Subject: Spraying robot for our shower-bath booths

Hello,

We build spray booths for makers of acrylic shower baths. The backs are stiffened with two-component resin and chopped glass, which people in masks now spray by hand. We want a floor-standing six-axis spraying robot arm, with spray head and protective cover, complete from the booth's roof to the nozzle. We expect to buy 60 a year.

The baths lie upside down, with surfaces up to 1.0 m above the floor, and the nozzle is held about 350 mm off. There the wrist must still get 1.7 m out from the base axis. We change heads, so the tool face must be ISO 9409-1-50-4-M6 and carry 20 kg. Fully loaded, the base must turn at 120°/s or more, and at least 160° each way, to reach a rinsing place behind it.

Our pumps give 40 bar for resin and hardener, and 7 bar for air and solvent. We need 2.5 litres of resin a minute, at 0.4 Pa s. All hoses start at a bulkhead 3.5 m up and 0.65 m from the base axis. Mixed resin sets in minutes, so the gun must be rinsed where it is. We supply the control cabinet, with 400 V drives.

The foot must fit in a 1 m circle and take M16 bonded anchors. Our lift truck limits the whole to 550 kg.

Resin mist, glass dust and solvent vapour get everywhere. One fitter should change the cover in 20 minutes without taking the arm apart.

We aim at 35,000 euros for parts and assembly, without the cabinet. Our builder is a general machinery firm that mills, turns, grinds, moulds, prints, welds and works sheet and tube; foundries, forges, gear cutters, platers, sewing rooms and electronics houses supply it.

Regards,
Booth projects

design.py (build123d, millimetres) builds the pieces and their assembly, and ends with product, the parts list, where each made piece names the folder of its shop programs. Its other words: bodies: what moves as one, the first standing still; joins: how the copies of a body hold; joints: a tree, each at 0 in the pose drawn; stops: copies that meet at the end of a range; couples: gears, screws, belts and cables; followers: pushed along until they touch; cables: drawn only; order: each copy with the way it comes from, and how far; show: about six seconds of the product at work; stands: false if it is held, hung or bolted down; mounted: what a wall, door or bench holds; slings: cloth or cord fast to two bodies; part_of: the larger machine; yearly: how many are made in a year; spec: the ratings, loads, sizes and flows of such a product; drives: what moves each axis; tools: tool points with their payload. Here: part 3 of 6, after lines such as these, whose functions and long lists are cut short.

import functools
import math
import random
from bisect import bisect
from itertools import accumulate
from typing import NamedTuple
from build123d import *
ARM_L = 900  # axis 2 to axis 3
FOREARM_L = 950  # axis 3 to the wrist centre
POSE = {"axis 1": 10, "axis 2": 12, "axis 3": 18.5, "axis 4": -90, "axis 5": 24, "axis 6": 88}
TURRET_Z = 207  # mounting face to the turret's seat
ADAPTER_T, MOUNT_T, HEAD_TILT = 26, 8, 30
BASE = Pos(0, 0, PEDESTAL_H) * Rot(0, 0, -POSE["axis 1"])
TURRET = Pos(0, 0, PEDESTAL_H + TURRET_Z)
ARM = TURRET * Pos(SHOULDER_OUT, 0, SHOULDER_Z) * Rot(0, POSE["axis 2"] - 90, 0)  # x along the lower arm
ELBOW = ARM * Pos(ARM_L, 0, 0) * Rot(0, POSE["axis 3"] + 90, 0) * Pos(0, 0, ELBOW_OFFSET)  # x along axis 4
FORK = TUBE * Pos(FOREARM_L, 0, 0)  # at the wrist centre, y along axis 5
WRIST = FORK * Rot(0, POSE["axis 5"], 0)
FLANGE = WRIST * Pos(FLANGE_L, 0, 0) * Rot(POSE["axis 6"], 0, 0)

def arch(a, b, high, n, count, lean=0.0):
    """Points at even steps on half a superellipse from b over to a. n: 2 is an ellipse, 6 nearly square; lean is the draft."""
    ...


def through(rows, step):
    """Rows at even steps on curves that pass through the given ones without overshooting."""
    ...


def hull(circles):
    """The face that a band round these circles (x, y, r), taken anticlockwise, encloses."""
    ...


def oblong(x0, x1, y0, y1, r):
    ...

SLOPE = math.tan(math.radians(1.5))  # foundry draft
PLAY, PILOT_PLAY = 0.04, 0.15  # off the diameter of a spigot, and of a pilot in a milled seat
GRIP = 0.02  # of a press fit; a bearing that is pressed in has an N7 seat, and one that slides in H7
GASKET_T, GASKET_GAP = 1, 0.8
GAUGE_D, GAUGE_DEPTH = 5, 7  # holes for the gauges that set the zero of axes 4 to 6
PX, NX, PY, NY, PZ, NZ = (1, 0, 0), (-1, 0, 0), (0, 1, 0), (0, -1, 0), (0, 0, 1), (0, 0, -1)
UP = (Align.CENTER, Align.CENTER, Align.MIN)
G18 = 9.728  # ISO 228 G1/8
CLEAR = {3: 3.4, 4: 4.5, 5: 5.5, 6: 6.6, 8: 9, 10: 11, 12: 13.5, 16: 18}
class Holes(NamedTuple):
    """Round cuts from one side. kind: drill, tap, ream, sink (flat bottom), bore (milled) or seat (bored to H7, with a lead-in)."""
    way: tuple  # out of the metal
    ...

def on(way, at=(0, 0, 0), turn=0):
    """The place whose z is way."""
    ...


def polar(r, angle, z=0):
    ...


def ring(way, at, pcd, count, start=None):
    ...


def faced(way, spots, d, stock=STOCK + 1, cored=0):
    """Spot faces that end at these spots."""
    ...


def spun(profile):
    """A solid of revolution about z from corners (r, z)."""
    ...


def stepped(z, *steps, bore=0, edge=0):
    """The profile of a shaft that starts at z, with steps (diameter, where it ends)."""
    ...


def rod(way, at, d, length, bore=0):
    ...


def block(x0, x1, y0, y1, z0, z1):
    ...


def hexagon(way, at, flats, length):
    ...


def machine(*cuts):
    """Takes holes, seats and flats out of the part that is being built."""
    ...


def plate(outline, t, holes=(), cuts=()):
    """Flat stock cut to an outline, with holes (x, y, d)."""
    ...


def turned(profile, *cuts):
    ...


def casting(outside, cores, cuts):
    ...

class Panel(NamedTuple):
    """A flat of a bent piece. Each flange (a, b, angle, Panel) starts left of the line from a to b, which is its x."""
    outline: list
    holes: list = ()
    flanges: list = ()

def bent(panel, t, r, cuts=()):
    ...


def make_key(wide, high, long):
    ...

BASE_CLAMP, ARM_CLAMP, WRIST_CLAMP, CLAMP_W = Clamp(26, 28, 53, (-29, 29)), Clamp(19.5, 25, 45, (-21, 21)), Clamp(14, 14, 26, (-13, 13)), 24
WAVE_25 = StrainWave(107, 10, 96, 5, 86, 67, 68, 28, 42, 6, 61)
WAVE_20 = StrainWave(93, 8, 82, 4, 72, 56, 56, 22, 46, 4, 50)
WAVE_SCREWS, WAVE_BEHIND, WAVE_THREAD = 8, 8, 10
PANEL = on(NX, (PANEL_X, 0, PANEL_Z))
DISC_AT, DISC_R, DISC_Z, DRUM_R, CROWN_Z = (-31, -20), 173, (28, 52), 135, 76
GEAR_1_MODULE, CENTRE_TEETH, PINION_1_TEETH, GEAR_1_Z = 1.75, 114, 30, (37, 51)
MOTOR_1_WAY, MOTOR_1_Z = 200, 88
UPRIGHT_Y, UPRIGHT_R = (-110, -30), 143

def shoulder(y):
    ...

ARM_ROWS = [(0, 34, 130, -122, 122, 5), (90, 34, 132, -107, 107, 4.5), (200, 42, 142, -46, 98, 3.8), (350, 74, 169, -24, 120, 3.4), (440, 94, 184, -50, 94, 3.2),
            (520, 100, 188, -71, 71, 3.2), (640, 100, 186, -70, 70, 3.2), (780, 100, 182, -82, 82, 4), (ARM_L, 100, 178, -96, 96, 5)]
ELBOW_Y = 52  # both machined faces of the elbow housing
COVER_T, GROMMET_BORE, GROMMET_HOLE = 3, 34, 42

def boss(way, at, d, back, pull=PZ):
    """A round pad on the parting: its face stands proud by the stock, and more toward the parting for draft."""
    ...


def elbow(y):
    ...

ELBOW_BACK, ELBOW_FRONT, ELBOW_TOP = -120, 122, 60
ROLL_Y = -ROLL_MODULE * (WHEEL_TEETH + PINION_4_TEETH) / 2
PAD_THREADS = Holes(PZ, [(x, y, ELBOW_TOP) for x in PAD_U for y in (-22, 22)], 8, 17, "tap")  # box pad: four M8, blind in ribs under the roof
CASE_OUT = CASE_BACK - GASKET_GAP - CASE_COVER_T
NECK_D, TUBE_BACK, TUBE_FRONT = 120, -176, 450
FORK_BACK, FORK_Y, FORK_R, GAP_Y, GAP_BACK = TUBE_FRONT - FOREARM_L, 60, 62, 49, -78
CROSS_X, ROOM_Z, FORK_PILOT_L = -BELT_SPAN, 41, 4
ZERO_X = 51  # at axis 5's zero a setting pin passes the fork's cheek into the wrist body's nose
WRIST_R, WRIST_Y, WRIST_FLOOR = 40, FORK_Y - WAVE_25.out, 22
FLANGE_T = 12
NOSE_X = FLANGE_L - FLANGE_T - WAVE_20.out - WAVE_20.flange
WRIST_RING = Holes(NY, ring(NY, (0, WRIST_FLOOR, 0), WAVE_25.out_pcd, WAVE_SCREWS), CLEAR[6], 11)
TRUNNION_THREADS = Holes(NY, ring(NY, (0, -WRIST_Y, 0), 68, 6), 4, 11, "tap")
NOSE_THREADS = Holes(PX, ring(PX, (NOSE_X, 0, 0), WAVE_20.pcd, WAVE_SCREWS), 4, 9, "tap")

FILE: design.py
ZERO_6 = Holes(PZ, [(ZERO_X, 0, WAVE_20.d / 2 + 0.5)], GAUGE_D, GAUGE_DEPTH, "ream")  # at zero a two-pin gauge enters this hole and the one in the flange's rim
WRIST_CUTS = [
    faced(PY, [(0, WRIST_Y + 2, 0)], 88, 5), Holes(PY, [(0, WRIST_Y + 2, 0)], WAVE_25.output, 2, "seat"),
    faced(NY, [(0, -WRIST_Y, 0)], 84, 5), Holes(NY, [(0, -WRIST_Y, 0)], 56, WRIST_Y + WRIST_FLOOR, "seat"), WRIST_RING, TRUNNION_THREADS,
    Holes(NY, [(ZERO_X, -WAVE_20.d / 2 - 0.5, 0)], GAUGE_D, GAUGE_DEPTH, "ream"),
    faced(PX, [(NOSE_X, 0, 0)], 98, 5), Holes(PX, [(NOSE_X, 0, 0)], WAVE_20.spigot, WAVE_BEHIND + 0.5, "seat"), Holes(PX, [(NOSE_X, 0, 0)], 36, 40, "bore"), NOSE_THREADS,
]


def wrist_outside():
    with BuildPart() as wrist:
        add(boss(PY, (0, WRIST_Y + 2, 0), 2 * WRIST_R, WRIST_Y + 8))
        add(boss(NY, (0, -WRIST_Y, 0), 2 * WRIST_R, WRIST_Y))
        add(on(PX) * spun([(0, 10), (29, 10), (31, 42), (35, 46), (0, 46)]))
        add(boss(PX, (NOSE_X, 0, 0), WAVE_20.d, 13.5))
    return wrist.part


def wrist_cores():
    with BuildPart() as core:
        add(on(NY) * spun([(0, 4 - WRIST_FLOOR), (24, 5 - WRIST_FLOOR), (24, 64), (0, 65)]))
        add(on(PX) * spun([(0, 0), (15, 0), (15, 89), (0, 90)]))
    return [core.part]


def make_wrist_body():
    return casting(wrist_outside(), wrist_cores(), [*WRIST_CUTS, ZERO_6])


# ISO 9409-1-50-4-M6: 63 h8 outside, 31.5 H7 recess, 6 H7 dowel; its face is z = 0
TOOL_FLANGE = [(28.3, -FLANGE_T - 2), (31.5, -FLANGE_T - 2), (31.5, -0.5), (31, 0), (16.25, 0), (15.75, -0.5), (15.75, -FLANGE_T), (28, -FLANGE_T), (28, -FLANGE_T - 1.7)]
TOOL_THREADS = Holes(PZ, ring(PZ, (0, 0, 0), 50, 4), 6, 8.5, "tap")
FLANGE_HOLES = Holes(PZ, ring(PZ, (0, 0, -4.5), WAVE_20.out_pcd, WAVE_SCREWS), CLEAR[4], 8)
TOOL_FLANGE_CUTS = [faced(PZ, FLANGE_HOLES.spots, 8, 4.5), FLANGE_HOLES, TOOL_THREADS, Holes(PZ, [(25, 0, 0)], 6, 7, "ream")]
FLANGE_ZERO = Holes(PY, [(0, 32, -7)], GAUGE_D, GAUGE_DEPTH, "ream")


def make_tool_flange():
    return turned(TOOL_FLANGE, *TOOL_FLANGE_CUTS, FLANGE_ZERO)


# ---------------------------------------------------------------- valve box; it sits toward the motor side, so that the lower arm passes it
BOX_U, BOX_Y, BOX_W = (-110, 478), (-315, 85), (186, 300)
ROOF_U, ROOF_IN, HOOD_T, HOOD_BEND, HOOD_SLOPE, END_SLOPE = (-8, 378), 30, 1, 1.5, 55, 23
TRAY_T, STAND_T, STAND_Y, STAND_LEAN = 3, 5, 34, 60
TRAY_W = BOX_W[0] - TRAY_T
GUIDES, GUIDE_STEM, GUIDE_EYE, GUIDE_WIRE, GUIDE_TURN, GUIDE_FOOT = [(u, y) for u in (62, 362) for y in (-238, -75)], 78, 13, 4, 125, 8
LATCH_U, LATCH_RIVETS, KEEPER_RIVETS = (8, 391), [(-11, -22), (11, -22)], [(-12, 12), (12, 12)]
HOOD_SCREWS = [(u, BOX_W[0] + 16) for u in (200, 440)]
GUARD_U, GUARD_H, GUARD_L, GUARD_LIP, GUARD_SCREWS = (256, 414), 72, 108, (20, 14), [(u, -296) for u in (270, 305, 340)]
MANIFOLD_Y, MANIFOLD_SIZE, MANIFOLD_U, MANIFOLD_SCREWS = -285, 30, [-79 + 22 * k for k in range(7)], (-98, 72)
TRAY_GROMMET, HUB_AT, HUB_SCREWS = (125, -232), (275, -150), (-92, 92)  # the valves' distributor
TRAY_EARTH, DECK_EARTH = (250, 60), (56, 40)
VALVES = ["hardener back", "hardener out", "trigger air", "atomising air", "fan air", "solvent", "resin out", "resin back", "chopper air"]  # from the motor side
FLUID_VALVES, RETURN_VALVES, AIR_VALVES, LOOPED_VALVES = (1, 5, 6), (0, 7), (2, 8), (3, 4)
VALVE_U, VALVE_Y, VALVE_SCREWS, VALVE_H = 420, [-280 + 40 * k for k in range(len(VALVES))], (-24, 24), 27
HOOD_SLANT = (ROOF_IN - HOOD_BEND - HOOD_T) / math.cos(math.radians(HOOD_SLOPE))
HOOD_DROP = HOOD_BEND + HOOD_T + HOOD_SLANT * math.sin(math.radians(HOOD_SLOPE))
HOOD_WALL, HOOD_FLAP = BOX_W[1] - BOX_W[0] - HOOD_DROP, (HOOD_DROP - 1) / math.sin(math.radians(END_SLOPE))
SIDE_TRIM_L, FRONT_TRIM_L = 68, 386


def rectangle(x0, x1, y0, y1):
    return [(x0, y0), (x1, y0), (x1, y1), (x0, y1)]


def flange_on(a, b, angle, high, *more):
    return a, b, angle, Panel(rectangle(0, math.dist(a, b), 0, high), *more)


def hood_panel():
    (u0, u1), (y0, y1), slant, wall, flap = ROOF_U, (BOX_Y[0] + ROOF_IN, BOX_Y[1] - ROOF_IN), HOOD_SLANT, HOOD_WALL, HOOD_FLAP

    def side(a, b, holes):
        way = 1 if b[0] > a[0] else -1
        x0, x1 = sorted(way * (u - a[0]) for u in BOX_U)
        skirt = flange_on((x0, slant), (x1, slant), HOOD_SLOPE - 90, wall, [(way * (u - a[0]) - x0, wall - w + BOX_W[0], d) for u, w, d in holes])
        return a, b, -HOOD_SLOPE, Panel([(0, 0), (math.dist(a, b), 0), (x1, slant), (x0, slant)], [], [skirt])

    def end(a, b):
        return a, b, -END_SLOPE, Panel([(0, 0), (math.dist(a, b), 0), (math.dist(a, b) + ROOF_IN - 1, flap), (1 - ROOF_IN, flap)])

    c = [(u0 + 2, y0), (u1 - 2, y0), (u1, y0 + 2), (u1, y1 - 2), (u1 - 2, y1), (u0 + 2, y1), (u0, y1 - 2), (u0, y0 + 2)]
    return Panel(c, [(u, y, CLEAR[4]) for u, y in GUIDES], [
        end(c[3], c[2]), end(c[7], c[6]), side(c[1], c[0], [(u + x, BOX_W[0] + w, 3.2) for u in LATCH_U for x, w in KEEPER_RIVETS]),
        side(c[5], c[4], [(u, w, CLEAR[3]) for u, w in HOOD_SCREWS])])


def make_box_hood():
    return bent(hood_panel(), HOOD_T, HOOD_BEND)


DOUBLERS, DOUBLER_TOP, KEEPER_ROOM = ((-82, 24), (350, 464)), BOX_W[0] + HOOD_WALL - 2, (18, 21)  # welded on; they stiffen the near wall's ends over the latches
SEAM_STRIP = (18, 48)  # laps the seam in the front slope: from its near edge, and wide


def make_hood_doubler(k):
    (u0, u1), (half, high), low = DOUBLERS[k], KEEPER_ROOM, BOX_W[0] + 3
    notch = [(LATCH_U[k] + side * half, w) for side in (-1, 1) for w in (BOX_W[0] + high, low)[::side]]
    foot = [(u0, low), *notch, (u1, low)] if k else [(u, BOX_W[0] + high) for u in (u0, u1)]
    return plate(Polygon(*foot, (u1, DOUBLER_TOP), (u0, DOUBLER_TOP), align=None), HOOD_T)


def make_hood_seam_strip():
    edge = [(x, BOX_Y[0] + ROOF_IN * (1 - x / HOOD_FLAP) + SEAM_STRIP[0]) for x in (1, HOOD_FLAP - 8)]
    return plate(Polygon(*edge, *((x, y + SEAM_STRIP[1]) for x, y in edge[::-1]), align=None), HOOD_T)


@functools.cache
def make_edge_trim(long):
    """It runs along z, and the sheet enters it from x."""
    with BuildPart() as trim:
        with BuildSketch():
            add(hull(oblong(-2, 7, -2.5, 2.5, 1.5)))
            Rectangle(8, HOOD_T - 0.2, align=(Align.MIN, Align.CENTER), mode=Mode.SUBTRACT)
        extrude(amount=long / 2, both=True)
    return trim.part


def stand_leg(angle):
    """A leg's flat length, and how far from the middle its top flange starts."""
    a = math.radians(angle)
    long = (TRAY_W - ELBOW_TOP - STAND_T - 3 * STAND_T * (1 - math.cos(a))) / math.sin(a)
    return long, STAND_Y + 3 * STAND_T * math.sin(a) + long * math.cos(a)


STAND_U = (-76, 56, 230)  # back; front at the pad and at the tray
STAND_THREADS = Holes(PZ, [(u, y, TRAY_W - ELBOW_TOP) for u in (-55, 80, 210) for y in (stand_leg(90)[1] + 18, -stand_leg(STAND_LEAN)[1] - 45)], 5, STAND_T + 2, "tap")
STAND_CLAMP = (0, STAND_Y + 2 * STAND_T, 42)
STAND_CLAMP_THREADS = Holes(PY, [(*STAND_CLAMP[:2], STAND_CLAMP[2] + w) for w in ARM_CLAMP.screws], 5, STAND_T + 2, "tap")


def stand_panel():
    u0, u1, u2 = STAND_U

    def leg(side, angle, top):
        long = stand_leg(angle)[0]
        x = (lambda u: u - u0) if side > 0 else (lambda u: u1 - u)
        outline = [(x(u0), 0), (x(u1), 0), (x(u1 + 8), 0.45 * long), (x(u2), long - 20), (x(u2), long), (x(u0), long)][::side]
        return *[(u0, side * STAND_Y), (u1, side * STAND_Y)][::side], angle, Panel(outline, [], [flange_on(*[(x(u0), long), (x(u2), long)][::side], -angle, top)])

    return Panel(rectangle(u0, u1, -STAND_Y, STAND_Y), [], [leg(1, 90, 30), leg(-1, STAND_LEAN, 70)])


STAND_CUTS = [Holes(PZ, [(u, y, STAND_T) for u, y, _ in PAD_THREADS.spots], CLEAR[8], STAND_T + 1), STAND_THREADS, STAND_CLAMP_THREADS]


def make_box_stand():
    return bent(stand_panel(), STAND_T, STAND_T, STAND_CUTS)


VALVE_THREADS = Holes(PZ, [(VALVE_U + x, y, TRAY_T) for y in VALVE_Y for x in VALVE_SCREWS], 3, TRAY_T + 2, "tap")
HUB_THREADS = Holes(PZ, [(HUB_AT[0], HUB_AT[1] + y, TRAY_T) for y in HUB_SCREWS], 3, 4, "tap")
HOOD_THREADS = Holes(PY, [(u, BOX_Y[1] - HOOD_T, w - TRAY_W) for u, w in HOOD_SCREWS], 3, TRAY_T + 2, "tap")


def tray_panel():
    u0, u1, y0, y1, tab = BOX_U[0] + 2, BOX_U[1] - 8, BOX_Y[0], BOX_Y[1] - HOOD_T - 2 * TRAY_T, LATCH_U[0]
    root = y0 + 2 * TRAY_T
    notch = [(tab - 23, y0), (tab - 23, root + 2), (tab - 20, root + 2), (tab - 20, root)]
    holes = [*((u, y, CLEAR[5]) for u, y, _ in STAND_THREADS.spots), *((u, y, CLEAR[3]) for u, y in GUARD_SCREWS), *((u, MANIFOLD_Y, 18) for u in MANIFOLD_U),
             *((u, MANIFOLD_Y, CLEAR[6]) for u in MANIFOLD_SCREWS), (*TRAY_GROMMET, GROMMET_HOLE), (*TRAY_EARTH, CLEAR[5])]
    return Panel([(u0, y0), *notch, *((2 * tab - u, y) for u, y in notch[::-1]), (u1, y0), (u1, y1), (u0, y1)], holes, [
        flange_on((u0, y1), (u1, y1), 90, 26), flange_on((tab + 20, root), (tab - 20, root), -90, 28, [(20 + x, -w - 2 * TRAY_T, 3.2) for x, w in LATCH_RIVETS])])


def make_box_tray():
    return bent(tray_panel(), TRAY_T, TRAY_T, [VALVE_THREADS, HUB_THREADS, HOOD_THREADS])


GUARD = ELBOW * on(NY, (0, BOX_Y[0] + TRAY_T, TRAY_W))
GUARD_THREADS = Holes(PY, [(u, 0, BOX_Y[0] + TRAY_T - y) for u, y in GUARD_SCREWS], 3, TRAY_T + 2, "tap")


def guard_panel():
    (u0, u1), top, low = GUARD_U, -2 * TRAY_T, 12 - GUARD_H
    wide, holes = top - low - 4, [(u0 + 17, top - 10, 4), *((LATCH_U[1] + x, w + TRAY_T, 3.2) for x, w in LATCH_RIVETS)]
    front = Panel([(0, 0), (wide - 4, 0), (wide, 4), (wide, GUARD_L), (0, GUARD_L)], [], [flange_on((wide, GUARD_L), (wide, 4), *GUARD_LIP)])
    return Panel([(u0, low), (u1 - 4, low), (u1, low + 4), (u1, top - 4), (u1 - 4, top), (u0, top)], holes, [
        flange_on((u1 - 4, low), (u0, low), *GUARD_LIP), ((u1, top - 4), (u1, low + 4), -90, front), flange_on((u0, top), (u1 - 4, top), -90, 28)])


def make_box_guard():
    return bent(guard_panel(), TRAY_T, TRAY_T, [GUARD_THREADS])


@functools.cache
def make_roving_guide():
    with BuildPart() as guide:
        with BuildLine(Plane.YZ):
            stem = Line((0, -GUIDE_FOOT), (0, GUIDE_STEM))
            bow = JernArc(stem @ 1, stem % 1, GUIDE_EYE, 180)
            side = Line(bow @ 1, bow @ 1 + (bow % 1) * GUIDE_WIRE)
            JernArc(side @ 1, side % 1, GUIDE_EYE, GUIDE_TURN)
        with BuildSketch(Plane.XY.offset(-GUIDE_FOOT)):
            Circle(GUIDE_WIRE / 2)
        sweep()
    return guide.part


@functools.cache
def make_toggle_latch():
    with BuildPart() as latch:  # base, lever and bail, drawn shut
        add(plate(hull(oblong(-15, 15, -28, -8, 3)), 1, [(x, y, 3.2) for x, y in LATCH_RIVETS]))
        with BuildSketch(Plane.YZ):
            Polygon((-8, 1), (-8, 9), (-30, 8), (-44, 11), (-44, 9), (-28, 1), align=None)
        extrude(amount=6.5, both=True)
        add(Pos(0, -30, 4) * make_key(5, 8, 20), mode=Mode.SUBTRACT)
        add(Pos(0, 0, 4) * plate(hull(oblong(-7.5, 7.5, -14, 16, 3)) - hull(oblong(-5, 5, -11.5, 13.5, 0.8)), 2.5))
    return latch.part


@functools.cache
def make_latch_keeper():
    with BuildPart() as keeper:
        add(plate(hull(oblong(-16, 16, 5, 19, 3)), 1, [(x, y, 3.2) for x, y in KEEPER_RIVETS]))
        add(block(-4, 4, 9, 13.5, 1, 8))
    return keeper.part


MANIFOLD_INLETS = Holes(NZ, [(u, 0, 0) for u in MANIFOLD_U], G18, 11, "tap")
MANIFOLD_OUTLETS = Holes(PY, [(u, MANIFOLD_SIZE / 2, 21) for u in MANIFOLD_U], G18, 11, "tap")
MANIFOLD_THREADS = Holes(NZ, [(u, 0, 0) for u in MANIFOLD_SCREWS], 6, 13, "tap")
MANIFOLD_CUTS = [Holes(NZ, MANIFOLD_INLETS.spots, 6, 24), Holes(PY, MANIFOLD_OUTLETS.spots, 6, 18), MANIFOLD_INLETS, MANIFOLD_OUTLETS, MANIFOLD_THREADS]


def make_supply_manifold():
    with BuildPart() as bar:
        add(block(MANIFOLD_SCREWS[0] - 8, MANIFOLD_SCREWS[1] + 8, -MANIFOLD_SIZE / 2, MANIFOLD_SIZE / 2, 0, MANIFOLD_SIZE))
        machine(*MANIFOLD_CUTS)
    return bar.part


FITTING_L, UNION_L, UNION_SOCKET, PIPE_D, PIPE_WALL = 26, 22, 10, 8, 1
SEALING_RING = (10, 14, 1)  # DIN 7603 A: each hose fitting is tightened on one, against the face of its port
ROOF_HOSE_D, HEAD_HOSE_D, AIR_HOSE_D, HOSE_GRIP = 14, 11, 8, 0.5  # PTFE-lined DN 8 and DN 6 for 100 bar, and air hose; a row clamp's bores are so much smaller
SUPPLY_POST, SUPPLY_CLAMP_W, SUPPLY_CLAMP_T = (6, 10, 30), 22, 14  # a row clamp on two posts takes the roof hoses' pull and whip off their fittings


def make_supply_clamp():
    outline = hull([(u, 0, SUPPLY_CLAMP_W / 2) for u in MANIFOLD_SCREWS])  # its two halves are drawn as one
    return plate(outline, SUPPLY_CLAMP_T, [*((u, 0, ROOF_HOSE_D - HOSE_GRIP) for u in MANIFOLD_U), *((u, 0, CLEAR[6]) for u in MANIFOLD_SCREWS)])


@functools.cache
def make_hose_fitting():
    with BuildPart() as fitting:
        add(spun(stepped(-9, (G18, 0), (10, 12), (14, FITTING_L), edge=0.6)))
        add(hexagon(PZ, (0, 0, 0), 14, 10))
        Hole(3)
    return fitting.part


# The mouths of the valves' ports, and the ways that they face
AIR_PORTS = {"inlet": ((0, 0, 43), PZ), "outlet": ((54, 0, 7), PX), "loop": ((54, 0, 20), PX), "lead": ((-51, 0, 48), PZ)}
FLUID_PORTS = {"inlet": ((-54, 0, 14), NX), "outlet": ((54, 0, 14), PX), "outlet tee": ((43, 0, 32), PZ), "lead": ((0, 0, 53), PZ)}
PILOT_PORT, PILOT_TUBE_D = (15.5, 33), 4  # x each way and height of a fluid valve's two pilot air ports, which are open to each other
PILOT_ENDS = (0, 5)  # the last valve of each chain of pilot air has a plug in its spare port


def nipple(mouth, way, d, length, bore):
    return rod(tuple(-Vector(way)), mouth, d, length, bore)


@functools.cache
def make_air_valve(looped):
    with BuildPart() as valve:  # body, coil and plug; the loop port passes the supply on, to the next air valve or as pilot air
        add([block(-32, 32, -11, 11, 0, VALVE_H), block(-68, -32, -10, 10, 2, 30), block(-62, -40, -8, 8, 30, 48)])
        add([nipple(*AIR_PORTS["inlet"], 13, 16, 8), nipple(*AIR_PORTS["outlet"], 12, 22, 6), nipple(*AIR_PORTS["loop"], 12, 22, 6 if looped else PILOT_TUBE_D)])
        machine(Holes(PZ, [(x, 0, VALVE_H) for x in VALVE_SCREWS], CLEAR[3], VALVE_H))
    return valve.part


@functools.cache
def make_fluid_valve(teed):
    with BuildPart() as valve:  # it shuts only from inlet to outlet, so the return valves stand turned round
        add([block(-32, 32, -11, 11, 0, VALVE_H), nipple(*FLUID_PORTS["lead"], 20, 26, 0)])
        add([nipple(*FLUID_PORTS[name], 12, 22, 6) for name in ("inlet", "outlet")])
        add([nipple((end * PILOT_PORT[0], 0, PILOT_PORT[1]), PZ, 8, PILOT_PORT[1] - VALVE_H, PILOT_TUBE_D) for end in (-1, 1)])
        if teed:
            add(nipple(*FLUID_PORTS["outlet tee"], 8, 14, 0))
            add(nipple(*FLUID_PORTS["outlet tee"], 4, 18, 0), mode=Mode.SUBTRACT)
        machine(Holes(PZ, [(x, 0, VALVE_H) for x in VALVE_SCREWS], CLEAR[3], VALVE_H))
    return valve.part


@functools.cache
def make_pilot_plug():
    return spun(stepped(VALVE_H - PILOT_PORT[1], (PILOT_TUBE_D + GRIP, 0), (6, 10), edge=0.5))


HUB_SOCKETS, HUB_INLET = [-72 + 18 * k for k in range(len(VALVES))], -78


def make_distributor():
    with BuildPart() as box:
        add(plate(hull(oblong(-16, 16, -100, 100, 4)), VALVE_H, [(0, y, CLEAR[3]) for y in HUB_SCREWS]))
        add([*(rod(PZ, (0, y, 27), 10, 12, 4) for y in HUB_SOCKETS), rod(NX, (-16, HUB_INLET, 15), 17, 14, 8)])
    return box.part


# ---------------------------------------------------------------- hose retractor under the booth's roof
# The hoses are 4.2 m long, and the manifold is never more than 3.8 m from the bulkhead. They are clamped in a saddle, which hangs on the retractor's cord.
# As the arm reaches out it draws the saddle after it, by up to 1.3 m, and so empties the loop between saddle and bulkhead.
# That loop hangs no lower than 2,620, and in no pose do the box and its guides rise over 2,600.
SADDLE, SADDLE_R, SADDLE_TOP = Pos(-440, -190, 3270), 60, 84
HANGER_X, STORE_W, STORE_DEPTH = [-72 + 18 * k for k in range(9)], 240, 640
COUPLING_L, COUPLINGS_AT = 56, [SADDLE * Pos(21 * k - 48, SADDLE_R, -315) for k in range(len(MANIFOLD_U))]  # the lengths that flex are changed here
RETRACTOR_D, RETRACTOR_H, RETRACTOR_ARM_T, BULKHEAD_T = 120, 150, 10, 22
BULKHEAD_Y = -SADDLE_R - STORE_W
RETRACTOR_AT = SADDLE * Pos(0, 0, SADDLE_TOP + RETRACTOR_H)
BULKHEAD = RETRACTOR_AT * Pos(0, BULKHEAD_Y, -BULKHEAD_T)
BULKHEAD_THREADS = Holes(PZ, [(x, 0, BULKHEAD_T) for x in (-27, 27)], 8, 17)


def make_roof_bulkhead():
    with BuildPart() as bar:
        add(block(-94, 94, -18, 18, 0, BULKHEAD_T))
        add([rod(NZ, (x, 0, 0), 16, 30, 8) for x in HANGER_X])
        machine(BULKHEAD_THREADS)
    return bar.part


def make_retractor_arm():
    outline = hull([(0, 0, 20), *((x, BULKHEAD_Y, 18) for x, _, _ in BULKHEAD_THREADS.spots)])
    return plate(outline, RETRACTOR_ARM_T, [(0, 0, CLEAR[10]), *((x, BULKHEAD_Y, CLEAR[8]) for x, _, _ in BULKHEAD_THREADS.spots)])


def make_retractor():
    with BuildPart() as case:  # spring drum, swivel stud and the stop on its cord
        add(on(PX, (0, 0, -12 - RETRACTOR_D / 2)) * spun(stepped(-30, (RETRACTOR_D, 30), edge=6)))
        add(spun(stepped(-RETRACTOR_H, (24, 0), (10, RETRACTOR_ARM_T + 12), edge=1)))
    return case.part


@functools.cache
def make_hose_coupling():
    with BuildPart() as coupling:  # two swaged ferrules and a union nut; the hose is drawn through it
        add([spun(stepped(-COUPLING_L / 2, (16, COUPLING_L / 2), edge=0.6)), hexagon(PZ, (0, 0, -8), 17, 16)])
        Hole((ROOF_HOSE_D - HOSE_GRIP) / 2)
    return coupling.part


def make_hose_saddle():
    end = HANGER_X[-1] + 10
    with BuildPart() as saddle:
        add(on(PX) * spun(stepped(-end - 4, (2 * SADDLE_R + ROOF_HOSE_D, -end), (2 * SADDLE_R - ROOF_HOSE_D, end), (2 * SADDLE_R + ROOF_HOSE_D, end + 4), bore=2 * SADDLE_R - 22)))
        split(bisect_by=Plane.XY)
        with BuildSketch(Plane.XZ):  # the yoke that clamps the hoses
            Polygon(*rectangle(-end - 4, end + 4, SADDLE_R, SADDLE_TOP), align=None)
            Polygon(*rectangle(-end, end, 0, SADDLE_R + ROOF_HOSE_D / 2), align=None, mode=Mode.SUBTRACT)
        extrude(amount=14, both=True)
    return saddle.part


# ---------------------------------------------------------------- spray head
FRAME_Y, FRAME_Z, FRAME_T, WINDOW_X, WINDOW_D, STRUT_H = 64, 58, 5, (145, 288), 80, 22
HEAD_PCD, HEAD_HOLE, HEAD_ADAPTER_D = 100, 62, 125
GUN_X, PORT_R, PORT_Z, NOZZLE_Z, SIDE_VALVE_Z = 215, 48, -154, -206, -181
TIP_L, TIP_BORE, TIP_LAND, PASSAGE = 6, 1.6, 1.5, 5
TIP_STUD = 6  # M8
PORTS = range(0, 360, 45)  # atomising air, resin in and back, solvent, fan air, trigger air, hardener back and in
RESIN_PORTS, BANJO_PORTS = (45, 90), (135, 180, 225)
PILOT_WAY, PILOT_Z = 22.5, (-124, -132)  # the gun's two pilot ports, which start the chopper as the needle lifts
DECK_TOP = FRAME_Z + FRAME_T
TILT = math.radians(HEAD_TILT)
HEAD_DOWEL, *HEAD_SCREWS = ring(PZ, (0, 0, ADAPTER_T), HEAD_PCD, 12, 90)
ADAPTER_NECK = 14  # lets the adapter's rim pass the fork at the ends of axis 5
HEAD_THREADS = Holes(PZ, HEAD_SCREWS, 8, ADAPTER_T - ADAPTER_NECK + 3, "tap")
ADAPTER_HOLES = Holes(PZ, ring(PZ, (0, 0, 18), 50, 4), CLEAR[6], 19)
HEAD_ADAPTER = stepped(-4, (31.5 - PLAY, 0), (63, ADAPTER_NECK), (HEAD_ADAPTER_D, ADAPTER_T), (HEAD_HOLE - 0.4, ADAPTER_T + 1.5), bore=20, edge=0.5)
HEAD_ADAPTER_CUTS = [faced(PZ, ADAPTER_HOLES.spots, 11, 10), ADAPTER_HOLES, HEAD_THREADS, Holes(PZ, [HEAD_DOWEL], 6, 14, "ream"),
                     Holes(PZ, [(25, 0, ADAPTER_T + 1.5)], 6, ADAPTER_T + 3, "ream")]
CHOPPER_Y, CHOPPER_TOP, CHOPPER_LOW, CHOPPER_SCREWS = FRAME_Y + FRAME_T, 28, -36, [(x, z) for x in (214, 256) for z in (-22, 16)]
CHOPPER_PORTS = [(x, 88, CHOPPER_TOP) for x in (220, 240, 260)]
FEED_PIPE = (135, 50, 30, 50)  # rise, angle and radius of the bend, tail
BLOCK_X, BLOCK_Y, BLOCK_H = (202, 262), (23, 60), 48
ROW_X, ROW_T, ROW_H, ROW_WAYS, ROW_SCREWS = 110, 14, 24, [-45.5 + 13 * k for k in range(8)], (-56, 56)  # the clamp that takes the hoses' pull


def port(angle, z):
    x, y, _ = polar(PORT_R, angle)
    return GUN_X + x, y, z


def make_head_adapter():
    return turned(HEAD_ADAPTER, *HEAD_ADAPTER_CUTS)


def make_head_mount():
    holes = [(0, 0, HEAD_HOLE), (*HEAD_DOWEL[:2], 6.3), *((x, y, CLEAR[8]) for x, y, _ in HEAD_SCREWS)]
    return plate(hull(oblong(-FRAME_Y, FRAME_Y, -68, 74, 2)), MOUNT_T, holes)


@functools.cache
def make_window_plate():
    return plate(hull(oblong(-FRAME_Y, FRAME_Y, -FRAME_Z, FRAME_Z, 2)), FRAME_T, [(0, 0, WINDOW_D)])


GUN_THREADS = Holes(PZ, ring(PZ, (GUN_X, 0, FRAME_Z), 38, 4), 5, 12)


def make_head_deck():
    holes = [*((*port(a, 0)[:2], 10.5) for a in PORTS), *((x, y, CLEAR[5]) for x, y, _ in GUN_THREADS.spots), (*DECK_EARTH, CLEAR[5]), *((ROW_X, y, CLEAR[4]) for y in ROW_SCREWS)]
    return plate(hull(oblong(DECK_TOP * math.tan(TILT), WINDOW_X[1], -FRAME_Y, FRAME_Y, 2)), FRAME_T, holes)


def strut_heel():
    return [(z * math.tan(TILT) - MOUNT_T / math.cos(TILT), z) for z in (STRUT_H - FRAME_Z, -FRAME_Z)]


def make_head_strut():
    return plate(Polygon(*strut_heel(), (WINDOW_X[1], -FRAME_Z), (WINDOW_X[1], STRUT_H - FRAME_Z), align=None), FRAME_T)


def make_head_cheek():
    x = WINDOW_X[0] - FRAME_T
    outline = Polygon(*strut_heel(), (WINDOW_X[1], -FRAME_Z), (WINDOW_X[1], CHOPPER_TOP), (x + 55, CHOPPER_TOP), (x, STRUT_H - FRAME_Z), align=None)
    return plate(outline, FRAME_T, [(x, z, CLEAR[5]) for x, z in CHOPPER_SCREWS])

def make_row_clamp():
    ways = Holes(PX, [(ROW_T / 2, y, ROW_H / 2) for y in ROW_WAYS], HEAD_HOSE_D - HOSE_GRIP, ROW_T)  # its two halves are drawn as one
    return plate(RectangleRounded(ROW_T, 2 * ROW_SCREWS[1] + 12, 3), ROW_H, [(0, y, CLEAR[4]) for y in ROW_SCREWS], [ways])


# The chute hangs outside the chopper's outlet and leans toward the gun. It turns the glass into the fan, whose middle it meets 340 from the nozzle.
CHUTE_T, CHUTE_X, CHUTE_Y, CHUTE_L, CHUTE_LEAN, CHUTE_TAB, CHUTE_SCREWS = 2, (212, 268), 122, 156, 13, (40, 16), [(8, 9), (32, 9)]
CHUTE_HOLES = [(8, 10), (8, 24), (22, 10)]  # in its front flange
CHUTE_AT = on(NY, (0, CHUTE_Y, CHOPPER_LOW - 2 * CHUTE_T)) * Rot(-CHUTE_LEAN, 0, 0) * Pos(0, 0, CHUTE_T)


def chute_panel():
    (x0, x1), tab, top = CHUTE_X, CHUTE_X[0] + CHUTE_TAB[0], -12
    front = Panel([(0, 0), (CHUTE_L + top, 0), (CHUTE_L + top, 8), (0, 36)], [(x, y, CLEAR[3]) for x, y in CHUTE_HOLES])
    return Panel([(x0, -CHUTE_L), (x1, -CHUTE_L), (x1, top), (tab, -3), (tab, 0), (x0, 0)], [], [
        flange_on((x0, 0), (tab, 0), CHUTE_LEAN - 90, CHUTE_TAB[1], [(x, y, CLEAR[4]) for x, y in CHUTE_SCREWS]),
        flange_on((x0, -CHUTE_L), (x0, top), 90, 8), ((x1, top), (x1, -CHUTE_L), 90, front)])


def make_fibre_chute():
    return bent(chute_panel(), CHUTE_T, CHUTE_T)


CHOPPER_THREADS = [Holes(NY, [(x, CHOPPER_Y, z) for x, z in CHOPPER_SCREWS], 5, 10), Holes(PZ, CHOPPER_PORTS, G18, 15),
                   Holes(NZ, [(CHUTE_X[0] + x, CHUTE_Y + y, CHOPPER_LOW) for x, y in CHUTE_SCREWS], 4, 9)]


def screw_heads(way, spots, d):
    """Sets the heads of a bought unit's own screws on the part that is being built."""
    add([on(way, at) * spun(stepped(-1, (d, 0.3 * d), edge=0.15 * d)) for at in spots])
    add([hexagon(way, at, 0.4 * d, d) for at in spots], mode=Mode.SUBTRACT)


def make_chopper():
    with BuildPart() as unit:
        add(block(200, 272, CHOPPER_Y, 142, CHOPPER_LOW, CHOPPER_TOP))
        fillet(unit.edges().filter_by(Axis.X), 4)
        add(rod(NX, (200, 108, -4), 42, 60))  # air motor
        add(rod(NZ, (262, 130, CHOPPER_LOW), 16, 48))  # speed and blow-air throttles
        add([rod(PX, (262, 130, z), 19, 20) for z in (-50, -76)])
        add(block(214, 264, 85, 114, CHOPPER_LOW, 5), mode=Mode.SUBTRACT)
        screw_heads(PX, [(272, y, z) for y, z in ((84, -27), (108, 14), (131, -5))], 6)  # of its cover
        add([rod(NZ, spot, 5, CHOPPER_TOP) for spot in CHOPPER_PORTS], mode=Mode.SUBTRACT)  # the rovings' ways in
        machine(*CHOPPER_THREADS)
    return unit.part


TIP_THREAD = Holes(NZ, [(0, 0, NOZZLE_Z)], 8, TIP_STUD + 2)


def make_gun():
    with BuildPart() as gun:  # nozzle, mixing chamber, port collar and needle cylinder
        add(spun(stepped(NOZZLE_Z, (26, -192), (34, -166), (46, -118), (40, -114), edge=0.8)))
        add(block(-20, 20, -20, 20, -193, -168))
        with BuildSketch(Plane.XY.offset(-114)):
            RectangleRounded(44, 44, 5)
        extrude(amount=114 + FRAME_Z)
        with BuildSketch(Plane.XY.offset(-106)):  # the joint of the cylinder's end cap
            Rectangle(46, 46)
            RectangleRounded(42.6, 42.6, 4.3, mode=Mode.SUBTRACT)
        extrude(amount=1, mode=Mode.SUBTRACT)
        screw_heads(PX, [(22, y, -94) for y in (-11, 11)], 7)
        add(rod(PX, (20, 0, SIDE_VALVE_Z), 23, 10))
        add(hexagon(NX, (30, 0, SIDE_VALVE_Z), 6, 4), mode=Mode.SUBTRACT)
        add(spun(stepped(NOZZLE_Z, (PASSAGE, -200), (10, -140))), mode=Mode.SUBTRACT)
        for a in PORTS:
            add(Rot(0, 0, a) * on(PX, (0, 0, PORT_Z)) * spun(stepped(0, (PASSAGE if a in RESIN_PORTS else 3, 15), (G18, 24))), mode=Mode.SUBTRACT)
        add([Rot(0, 0, PILOT_WAY) * rod(NX, (23, 0, z), 6, 10) for z in PILOT_Z], mode=Mode.SUBTRACT)
        for way in (PY, NY):
            add(on(way, (0, 0, SIDE_VALVE_Z)) * spun(stepped(0, (3, 11), (G18, 21))), mode=Mode.SUBTRACT)
        machine(Holes(PZ, ring(PZ, (0, 0, FRAME_Z), 38, 4), 5, 12), TIP_THREAD)
    return gun.part


def make_spray_tip():
    with BuildPart() as tip:
        add([hexagon(NZ, (0, 0, 0), 10, TIP_L / 2), spun(stepped(-TIP_L, (9, 0), (TIP_THREAD.d, TIP_STUD), edge=0.3))])
        add(spun(stepped(-TIP_L, (TIP_BORE, TIP_LAND - TIP_L), (PASSAGE, TIP_STUD))), mode=Mode.SUBTRACT)
    return tip.part


@functools.cache
def make_side_valve():
    with BuildPart() as valve:
        add(spun(stepped(-8, (G18, 0), (11, 24), (24, 48), edge=1.5)))
        add(hexagon(PZ, (0, 0, 0), 17, 9))
        with BuildSketch(Plane.XY.offset(24)):  # the knob's knurl
            with PolarLocations(12.2, 24):
                Rectangle(1.2, 1.2, rotation=45)
        extrude(amount=24, mode=Mode.SUBTRACT)
    return valve.part


@functools.cache
def make_pipe_elbow():
    with BuildPart() as fitting:
        add(hexagon(PX, (-10, 0, 0), 20, 20))
        add(on(NX) * spun(stepped(0, (13, PORT_R - 23), (G18, PORT_R - 16))))
        add(rod(PZ, (0, 0, 0), 12, 18))
        add(hexagon(PZ, (0, 0, 16), 15, 14))
        add([spun(stepped(-3, (PIPE_D - 2 * PIPE_WALL, 30 - UNION_SOCKET), (PIPE_D, 30))), rod(NX, (0, 0, 0), PASSAGE, PORT_R)], mode=Mode.SUBTRACT)
    return fitting.part


@functools.cache
def make_pipe_union():
    with BuildPart() as fitting:
        add(spun(stepped(-13, (G18, 0), (12, 9))))
        add([hexagon(PZ, (0, 0, 0), 14, 6), hexagon(PZ, (0, 0, 8), 15, UNION_L - 8)])
        add(spun(stepped(-13, (5, UNION_L - UNION_SOCKET), (PIPE_D, UNION_L))), mode=Mode.SUBTRACT)
    return fitting.part


RISER_Z = (PORT_Z + 30 - UNION_SOCKET, FRAME_Z - UNION_L + UNION_SOCKET)


@functools.cache
def make_riser_pipe():
    with BuildPart() as pipe:
        Cylinder(PIPE_D / 2, RISER_Z[1] - RISER_Z[0], align=UP)
        Hole(PIPE_D / 2 - PIPE_WALL)
    return pipe.part


@functools.cache
def make_feed_pipe():
    rise, angle, radius, tail = FEED_PIPE
    with BuildPart() as pipe:
        with BuildLine(Plane.XZ):
            stem = Line((0, 0), (0, rise))
            bow = JernArc(stem @ 1, stem % 1, radius, angle)
            Line(bow @ 1, bow @ 1 + (bow % 1) * tail)
        with BuildSketch():
            Circle(PIPE_D / 2)
            Circle(PIPE_D / 2 - PIPE_WALL, mode=Mode.SUBTRACT)
        sweep()
    return pipe.part


RELIEF_PORTS = {-1: port(270, 0)[:2], 1: (228, 32)}  # on the hardener's return way, and on the resin's cross drilling
SIDE_PLUGS = Holes(NY, [(port(-a, 0)[0], -BLOCK_Y[1], DECK_TOP + z) for a, z in zip(RESIN_PORTS, (19, 31))], G18, 9.5, "tap")  # the hardener's two ways are rinsed through them


def block_ports(side):
    """Supply and return run up through the block; each has a hose port in its back, and the supply a cleaning plug in front."""
    ways = [port(side * a, 0)[:2] for a in RESIN_PORTS]
    back = Holes(NX, [(BLOCK_X[0], y, DECK_TOP + z) for (_, y), z in zip(ways, (31, 22))], G18, 10.5, "tap")
    front = Holes(PX, [(BLOCK_X[1], *back.spots[0][1:])], G18, 10, "tap")
    top, under = (Holes(way, [(x, y, z) for x, y in ways], G18, 10, "tap") for way, z in ((PZ, DECK_TOP + BLOCK_H), (NZ, DECK_TOP)))
    relief = [Holes(PZ, [(*RELIEF_PORTS[1], DECK_TOP + BLOCK_H)], *size) for size in ((G18, 10, "tap"), (5, 21)) if side > 0]
    rinse = [cut for cut in (SIDE_PLUGS, Holes(NY, SIDE_PLUGS.spots[:1], 5, BLOCK_Y[1] + ways[0][1])) if side < 0]
    return [top, under, back, front, *relief, *rinse, Holes(PZ, top.spots, 5, BLOCK_H - 10), *(Holes(NX, [spot], 5, x - BLOCK_X[0] + 2) for spot, (x, _) in zip(back.spots, ways))]


def make_valve_block(side):
    with BuildPart() as body:
        add(block(*BLOCK_X, *sorted(side * y for y in BLOCK_Y), DECK_TOP, DECK_TOP + BLOCK_H))
        machine(*block_ports(side))
    return body.part


GAUGE_STEMS, NEEDLES = {315: 34, 45: 62, 90: 34}, (25, 100, 200)


@functools.cache
def make_gauge_stem(length):
    with BuildPart() as stem:
        add(spun(stepped(-8, (G18, 0), (13, length))))
        add([hexagon(PZ, (0, 0, 0), 17, length - 24), hexagon(PZ, (0, 0, length - 14), 14, 14)])
        add(spun(stepped(-8, (4, length - 9), (G18, length))), mode=Mode.SUBTRACT)
    return stem.part


SPINDLE_D = 2


@functools.cache
def make_gauge():
    with BuildPart() as gauge:
        add(on(PX, (0, 0, 32)) * spun(stepped(-12, (41, 8), (44, 13), edge=1.5)))
        add([block(-6, 6, -6, 6, 0, 13), rod(NZ, (0, 0, 0), G18, 8), rod(PZ, (-3, 0, 50), 8, 5)])  # stem, thread and filling plug
        add([on(PX, (0, 0, 32)) * spun(stepped(10, (37, 11), (35.5, 13))), rod(PZ, (0, 0, -8), 3, 20)], mode=Mode.SUBTRACT)
        add(rod(PX, (10, 0, 32), SPINDLE_D, 2.5))
    return gauge.part


@functools.cache
def make_gauge_dial():
    with BuildPart() as dial:
        Cylinder(18.5, 1, align=UP)
        Hole(SPINDLE_D / 2 + 0.5)
        with PolarLocations(15, 11, -45, 297):
            Box(4, 0.8, 3, mode=Mode.SUBTRACT)
    return dial.part


@functools.cache
def make_gauge_needle():
    with BuildPart() as needle:
        add([plate(hull([(-4, 0, 1.1), (13, 0, 0.5)]), 0.8), rod(PZ, (0, 0, 0), 4, 1)])
        Hole((SPINDLE_D - 0.01) / 2)
    return needle.part


@functools.cache
def make_check_valve():
    with BuildPart() as valve:  # with a hose port to the rear
        add([hexagon(PZ, (0, 0, 0), 19, 30), spun(stepped(29, (15, 36), (20, 52), edge=2)), rod(NX, (0, 0, 20), 12, 24)])
        add([spun(stepped(0, (G18, 9), (5, 23))), rod(NX, (0, 0, 20), 4, 24)], mode=Mode.SUBTRACT)
    return valve.part


@functools.cache
def make_banjo():
    with BuildPart() as fitting:
        add([hexagon(PZ, (0, 0, 0), 14, 18), rod(NX, (0, 0, 13), 9, 20)])
        add([spun(stepped(0, (G18, 9), (5, 15))), rod(NX, (0, 0, 13), 4, 20)], mode=Mode.SUBTRACT)
    return fitting.part


RELIEF_OUTLET = ((-22, 0, 4.5), NX)


@functools.cache
def make_relief_valve():
    with BuildPart() as valve:  # a hose leads from its outlet to the tank side of the return valve
        add(spun(stepped(-8, (G18, 0), (14, 12), (21, 30), edge=2)))
        add([Rot(0, 0, 30) * hexagon(PZ, (0, 0, 0), 17, 9), nipple(*RELIEF_OUTLET, 8, 16, 0)])
        add([rod(PZ, (0, 0, -8), 4, 8), nipple(*RELIEF_OUTLET, 4, 18, 0)], mode=Mode.SUBTRACT)
    return valve.part


@functools.cache
def make_block_plug():
    with BuildPart() as plug:
        add([spun(stepped(-8, (G18, 0), (14, 1))), hexagon(PZ, (0, 0, 1), 17, 7)])
    return plug.part


# ---------------------------------------------------------------- protective suit
CLOTH_T = 1
# Rows: height, then the outline from x0 to x1 and from y0 to y1, its fullness, and how deep it is creased.
SUIT_SEAM = DISC_AT[1]  # y of the front and back seams
HEM_Z, WAIST_Z, COLLAR_Z, NECK_X = 852, 1574, 2110, 528  # the neck leaves the suit at NECK_X
BAND_T, BAND_W = 2, 12
HEM_R = DISC_R + BAND_T
HEM = (DISC_AT[0] - HEM_R, DISC_AT[0] + HEM_R, DISC_AT[1] - HEM_R, DISC_AT[1] + HEM_R, 2, 0)
WAIST = (8, 498, -282, 300, 2.6)
COLLAR = (184, 520, -196, 118, 5)
SUIT = [
    (HEM_Z, *HEM), (HEM_Z + 12, *HEM),
    (874, -212, 150, -225, 172, 2.1, 0.2),
    (886, -218, 205, -295, 220, 2.3, 0.6),
    (912, -222, 310, -362, 295, 2.5, 1),
    (960, -222, 382, -432, 360, 2.7, 1),
    (1060, -222, 395, -475, 368, 2.7, 1),
    (1150, -220, 392, -445, 362, 2.7, 1),
    (1200, -214, 380, -365, 335, 2.7, 1),
    (1248, -120, 362, -255, 262, 2.7, 1),
    (1290, -30, 362, -240, 238, 2.7, 1),
    (1350, -12, 385, -238, 238, 2.6, 1),
    (1450, 18, 445, -248, 255, 2.6, 1),
    (WAIST_Z - 50, 12, 485, -270, 288, 2.6, 1), (WAIST_Z - 18, *WAIST, 0), (WAIST_Z, *WAIST, 0), (WAIST_Z + 18, *WAIST, 0), (WAIST_Z + 50, *WAIST, 1),
    (1720, 30, 498, -300, 295, 2.6, 1),
    (1850, 66, 496, -340, 258, 2.8, 1),
    (1950, 122, 498, -322, 256, 3, 0.9),
    (2040, 140, 508, -262, 205, 3.3, 0.6),
    (COLLAR_Z - 14, *COLLAR, 0), (COLLAR_Z, *COLLAR, 0),
]
SUIT_GATHERS, SLEEVE_GATHER = (0.23, 0.5), 0.56  # gathered seams, as shares of the way round a panel, and along the sleeve
GORE_SEAMS = {"skirt": (*SUIT_GATHERS, 0.75), "jacket": (*SUIT_GATHERS, 0.75), "sleeve": (0.55,)}  # between the flat gores of each half
CUFF_U, SLEEVE_U = 298, FOREARM_L + 72  # along the forearm; the sleeve's x is down
CUFF_R = NECK_D / 2 + BAND_T
CUFF = (-CUFF_R, CUFF_R, -CUFF_R, CUFF_R, 2, 0)
SLEEVE = [
    (CUFF_U, *CUFF), (CUFF_U + 14, *CUFF),
    (345, -80, 72, -74, 86, 2, 0.4),
    (440, -84, 81, -82, 92, 2.1, 0.5),
    (540, -96, 90, -88, 100, 2.2, 0.7),
    (640, -126, 120, -92, 122, 2.3, 0.6),
    (720, -146, 140, -112, 140, 2.4, 0.9),
    (830, -152, 160, -126, 152, 2.4, 0.9),
    (930, -150, 150, -128, 160, 2.4, 0.9),
    (995, -132, 126, -132, 152, 2.5, 0.6),
    (SLEEVE_U - 9, -118, 112, -131, 132, 2.6, 0.3),
    (SLEEVE_U, -72, 72, -112, 76, 2.7, 0),
]
SUIT_SECTIONS = {"skirt": (HEM_Z, WAIST_Z), "jacket": (WAIST_Z, COLLAR_Z), "sleeve": (CUFF_U, SLEEVE_U)}
NECK_Z = ELBOW.position.Z - (NECK_X - ELBOW.position.X) * math.tan(math.radians(POSE["axis 2"] + POSE["axis 3"]))


def slack_cloth(section, side):
    """Rings of points on half a section before it is creased, and the depth of the creases at each."""
    rows, seam, around, step = (SLEEVE, 0, 18, 20) if section == "sleeve" else (SUIT, SUIT_SEAM, 38 if side < 0 else 28, 18)
    low, high = SUIT_SECTIONS[section]
    grid, depth = [], {}
    for i, (z, x0, x1, y0, y1, n, deep) in enumerate(through([r for r in rows if low <= r[0] <= high], step)):
        grid.append([])
        for k, (x, y) in enumerate(arch(x0, x1, (y1 if side > 0 else y0) - seam, n, around)):
            cuff = min(max((100 - math.hypot(min(y, 0.6 * y) + seam + 3, (z - NECK_Z) / 1.15)) / 40, 0), 1) * (k < around / 2)  # drawn forward round the neck
            grid[i].append(Vector(x + (NECK_X + 10 - k - x) * cuff, seam + y, z))
            depth[i, k] = deep * min(max((NECK_X - 3 - grid[i][k].X) / 24, 0), 1)
    return grid, depth


def creases(section, side, rings, around):
    """How far each point is lifted, and slid along, by the folds. They fan out from the gathered seams."""
    pick = random.Random(f"{section} {side}").uniform
    lift = {(i, k): pick(-1.2, 1.2) for i in range(rings + 1) for k in range(around + 1)}
    slide = {spot: pick(-0.15, 0.15) for spot in lift}
    gathers = [round(share * around) for share in GORE_SEAMS[section][:len(SUIT_GATHERS)]]
    for _ in range(rings * around // 13):
        i0, k0, long, high, wide = pick(0, rings), pick(0, around), pick(3, 8), pick(7, 15) * (1 if pick(0, 1) > 0.45 else -1), pick(1, 2.4)
        slant = {"skirt": 0.9 - 1.8 * i0 / rings, "jacket": -1.1, "sleeve": 1.2}[section] * (1 if k0 > gathers[0] else -0.8) + pick(-0.5, 0.5)
        for k in range(max(math.ceil(k0 - long), 0), min(int(k0 + long), around) + 1):
            ridge = i0 + slant * (k - k0)
            for i in range(max(math.ceil(ridge - wide), 0), min(int(ridge + wide), rings) + 1):
                on = i == round(ridge)
                lift[i, k] += high * (1 - ((k - k0) / long) ** 2) * (1 if on else max(1 - abs(i - ridge) / wide, 0))
                slide[i, k] = 0.8 * (ridge - i) if on else slide[i, k]
    girdle = round(SLEEVE_GATHER * rings)
    stitches = [(girdle, k, 1, 0) for k in range(around + 1)] if section == "sleeve" else [(i, k, 0, 1) for k in gathers for i in range(rings + 1)]
    for i, k, a, b in stitches:
        pucker = pick(1.5, 4.5) * (-1) ** (k if a else i)
        lift[i, k], lift[i - a, k - b], lift[i + a, k + b] = pucker - 16, lift[i - a, k - b] + pucker, lift[i + a, k + b] + pucker
    return {spot: 20 * math.tanh(h / 20) for spot, h in lift.items()}, slide


def normal_of(points, facet):
    a, b, c = (points[spot] for spot in facet)
    return (b - a).cross(c - a).normalized()


@functools.cache
def creased_cloth(section, side):
    """Points and facets of a panel's inside. Folds are eased wherever they would keep it from lifting off its form."""
    grid, depth = slack_cloth(section, side)
    rings, around = len(grid) - 1, len(grid[0]) - 1
    lift, slide = creases(section, side, rings, around)
    pick = random.Random(section).uniform
    pleats = [pick(1, 6) * (-1) ** i + 5 * math.sin(0.9 * i + pick(0, 1)) for i in range(rings + 1)]  # level pleats at the front and back seams
    free = dict.fromkeys(lift, 1.0)

    def point(i, k):
        along = Vector(0, 0, 1) if i in (0, rings) else (grid[i + 1][k] - grid[i - 1][k]) / 2
        round_ = Vector(0, -side if k else side, 0) if k in (0, around) else grid[i][k + 1] - grid[i][k - 1]
        out, seam, share = round_.cross(along).normalized() * side, min(k, around - k), free[i, k]
        fold = (out * share + Vector(0, side * (1 - share), 0)) * lift[i, k] + along * (slide[i, k] * share * (0 < i < rings))
        pleat = Vector(math.copysign(pleats[i], pleats[i] * out.X) * max(1 - (3.5 * seam / around) ** 3, 0) * (1 - abs(out.Z)), 0, 0)
        return grid[i][k] + (fold * min(seam / 2, 1) + pleat) * depth[i, k]

    def facing(facet):
        return normal_of(points, facet).Y * side

    def pinched(i, k):
        fan = [facet for a in (0, 1) for b in (0, 1) for facet in cells.get((i - a, k - b), ()) if (i, k) in facet]
        normals = [normal_of(points, facet) for facet in fan]
        corners = [Vector.get_angle(*(points[spot] - points[i, k] for spot in facet if spot != (i, k))) for facet in fan]
        mean = sum((n * angle for n, angle in zip(normals, corners)), Vector()).normalized()
        return 0 < k < around and min(map(mean.dot, normals)) < 0.6

    def halves(i, k):
        a, b, c, d = [(i, k), (i, k + 1), (i + 1, k + 1), (i + 1, k)][::side]
        ways = [[(a, b, c), (a, c, d)], [(a, b, d), (b, c, d)]][::1 if abs(lift[a] - lift[c]) < abs(lift[b] - lift[d]) else -1]
        return max(ways, key=lambda way: min(0.02, *map(facing, way)))

    points = {spot: point(*spot) for spot in lift}
    cells = {(i, k): halves(i, k) for i in range(rings) for k in range(around)}
    changed = set(cells)
    for _ in range(20):
        eased = {spot for cell in changed for facet in cells[cell] if facing(facet) < 0 for spot in facet}
        eased |= {(i + a, k) for i, k in changed if pinched(i, k) for a in (-1, 0, 1) if (i + a, k) in lift}
        for spot in eased:
            free[spot], depth[spot] = max(free[spot] - 0.34, 0), depth[spot] * (1 if free[spot] else 0.6)
            points[spot] = point(*spot)
        changed = {(i - a, k - b) for i, k in eased for a in (0, 1) for b in (0, 1)} & set(cells)
        cells.update({cell: halves(*cell) for cell in changed})
    return points, [facet for pair in cells.values() for facet in pair]


def faceted(corners):
    return Solid(Shell([Face(Wire.make_polygon(facet)) for facet in corners]))


def free_edges(facets):
    edges = {(facet[j - 1], facet[j]) for facet in facets for j in range(3)}
    return sorted((a, b) for a, b in edges if (b, a) not in edges)


def thickened(inner, facets, turned_in):
    """The outside of the cloth. Its edges stay in their planes, but for a top edge that is turned in."""
    normals, outer, (rings, around) = {spot: [] for spot in inner}, {}, max(inner)
    for facet in facets:
        for spot in facet:
            normals[spot].append(normal_of(inner, facet))
    for (i, k), ways in normals.items():
        ways = [Vector(n.X, n.Y * (0 < k < around), n.Z * (0 < i < rings + turned_in)) for n in ways]
        out = Vector(PZ) if turned_in and i == rings else sum(ways, Vector()).normalized()
        for n in ways * 4:
            out += n * max(0.62 - n.dot(out), 0)
        outer[i, k] = inner[i, k] + out * (CLOTH_T * min(1.3 / out.length, 1))
    return outer


def make_suit_panel(section, side):
    inner, facets = creased_cloth(section, side)
    outer = thickened(inner, facets, section == "sleeve")
    sheet = faceted([[outer[s] for s in f] for f in facets] + [[inner[s] for s in f[::-1]] for f in facets]
                    + [half for a, b in free_edges(facets) for half in ([inner[a], inner[b], outer[b]], [inner[a], outer[b], outer[a]])])
    with BuildPart() as panel:
        add(sheet.split(Plane.YZ.offset(NECK_X), Keep.BOTTOM) if section == "jacket" else sheet, clean=False)
    return panel.part


TAPE_W, TAPE_T, PRESS_STUD = 14, 2, (10, 5)


def make_stud_tape(section, front=False):
    """The two tapes, snapped together, on the edges of a seam that opens: the back seam, or the front one over the neck and under the sleeve."""
    (inner, facets), (grid, _) = creased_cloth(section, -1), slack_cloth(section, -1)
    outer, (rings, around) = thickened(inner, facets, section == "sleeve"), max(inner)
    k, way = (0, 1) if front else (around, -1)
    first = max((i + 1 for i in range(rings) if outer[i, k].X > NECK_X), default=1)
    facing = thickened(*creased_cloth(section, 1), section == "sleeve")
    across = 0 if front else max(facing)[1]
    edge = [(max(outer[i, k], facing[i, across], key=lambda at: at.X * way), Vector(PY).cross(grid[min(i + 1, rings)][k] - grid[i - 1][k]).normalized() * way)
            for i in range(first, rings + (1 if section == "jacket" else -2))]
    with BuildPart() as tape:
        extrude(Face(Wire.make_polygon([*(at for at, _ in edge), *(at + out * TAPE_W for at, out in edge[::-1])])), TAPE_T / 2, both=True)
        add([on(PY, at + out * (TAPE_W / 2 + 1)) * spun(stepped(-PRESS_STUD[1] / 2, (PRESS_STUD[0], PRESS_STUD[1] / 2), edge=1)) for at, out in edge[1::3]])
    return tape.part


def make_elastic(bore):
    return spun(stepped(0, (bore + 2 * BAND_T, BAND_W), bore=bore))


def make_waist_elastic():
    with BuildPart() as band:
        with BuildSketch():
            Polygon(*[(p.X, p.Y) for side in (1, -1) for p in slack_cloth("jacket", side)[0][0][::side][:-1]], align=None)
            offset(amount=-BAND_T, kind=Kind.INTERSECTION, mode=Mode.SUBTRACT)
        extrude(amount=BAND_W / 2, both=True)
    return band.part


def make_arm_strap():
    x, y0, y1, z0, z1, n = ARM_ROWS[5]  # ties the waist to the lower arm
    with BuildPart() as strap:
        with BuildSketch(Plane.YZ.offset(x)):
            for grow, mode in ((BAND_T, Mode.ADD), (0.1, Mode.SUBTRACT)):
                half = arch(y0 - grow, y1 + grow, z1 + grow, n, 40, 2 * SLOPE * z1)
                Polygon(*half, *((y, -z) for y, z in half[-2:0:-1]), align=None, mode=mode)
            Polygon(*rectangle(y1 + 1, WAIST[3] - BAND_T, -1, 1), align=None)
        extrude(amount=BAND_W / 2, both=True)
    return strap.part


def make_collar_tab():
    pad = [(ELBOW * Pos(CASE_OUT - t, 0, w)).position for t, w in ((0, -58), (0, -34), (BAND_T, -34), (BAND_T, -56))]
    with BuildPart() as tab:
        with BuildSketch(Plane.XZ.offset(-SUIT_SEAM)):
            Polygon(*((p.X, p.Z) for p in pad), (COLLAR[0], pad[3].Z), (COLLAR[0], pad[0].Z), align=None)
        extrude(amount=10, both=True)
    return tab.part


# ---------------------------------------------------------------- where the units sit
def seats(frame, holes, lift=0.0):
    """Places at these holes, lifted by what lies between."""
    return [frame * on(holes.way, spot) * Pos(0, 0, lift) for spot in holes.spots]


def meshing(frame, axis, other, turn=0):
    """A mitre gear on one axis through the frame's origin, with a tooth (turned: a gap) toward the other."""
    return frame * Plane((0, 0, 0), x_dir=other, z_dir=axis).location * Rot(0, 0, turn)


PINION_1_TURN = MOTOR_1_WAY + 180 + 180 / PINION_1_TEETH
PLATE = BASE * PANEL * Pos(0, 0, GASKET_GAP)
CROSS = FORK * Pos(CROSS_X, 0, 0)
REDUCER_AT = {
    1: TURRET * on(NZ), 2: TURRET * on(PY, shoulder(UPRIGHT_Y[1])), 3: ELBOW * on(PY, elbow(ELBOW_Y)), 4: ELBOW * on(NX, (ELBOW_BACK, ROLL_Y, 0)),
    5: FORK * on(NY, (0, FORK_Y, 0)), 6: WRIST * on(PX, (NOSE_X + WAVE_20.flange, 0, 0))}
OUTPUT_AT = {
    1: BASE * on(NZ, (0, 0, TURRET_Z)), 2: ARM * on(PY, (0, UPRIGHT_Y[1], 0)), 3: ARM * on(PY, (ARM_L, ELBOW_Y, 0)), 4: REDUCER_AT[4],
    5: WRIST * on(NY, (0, FORK_Y, 0)), 6: FLANGE * on(PX, (-FLANGE_T - WAVE_20.out, 0, 0))}
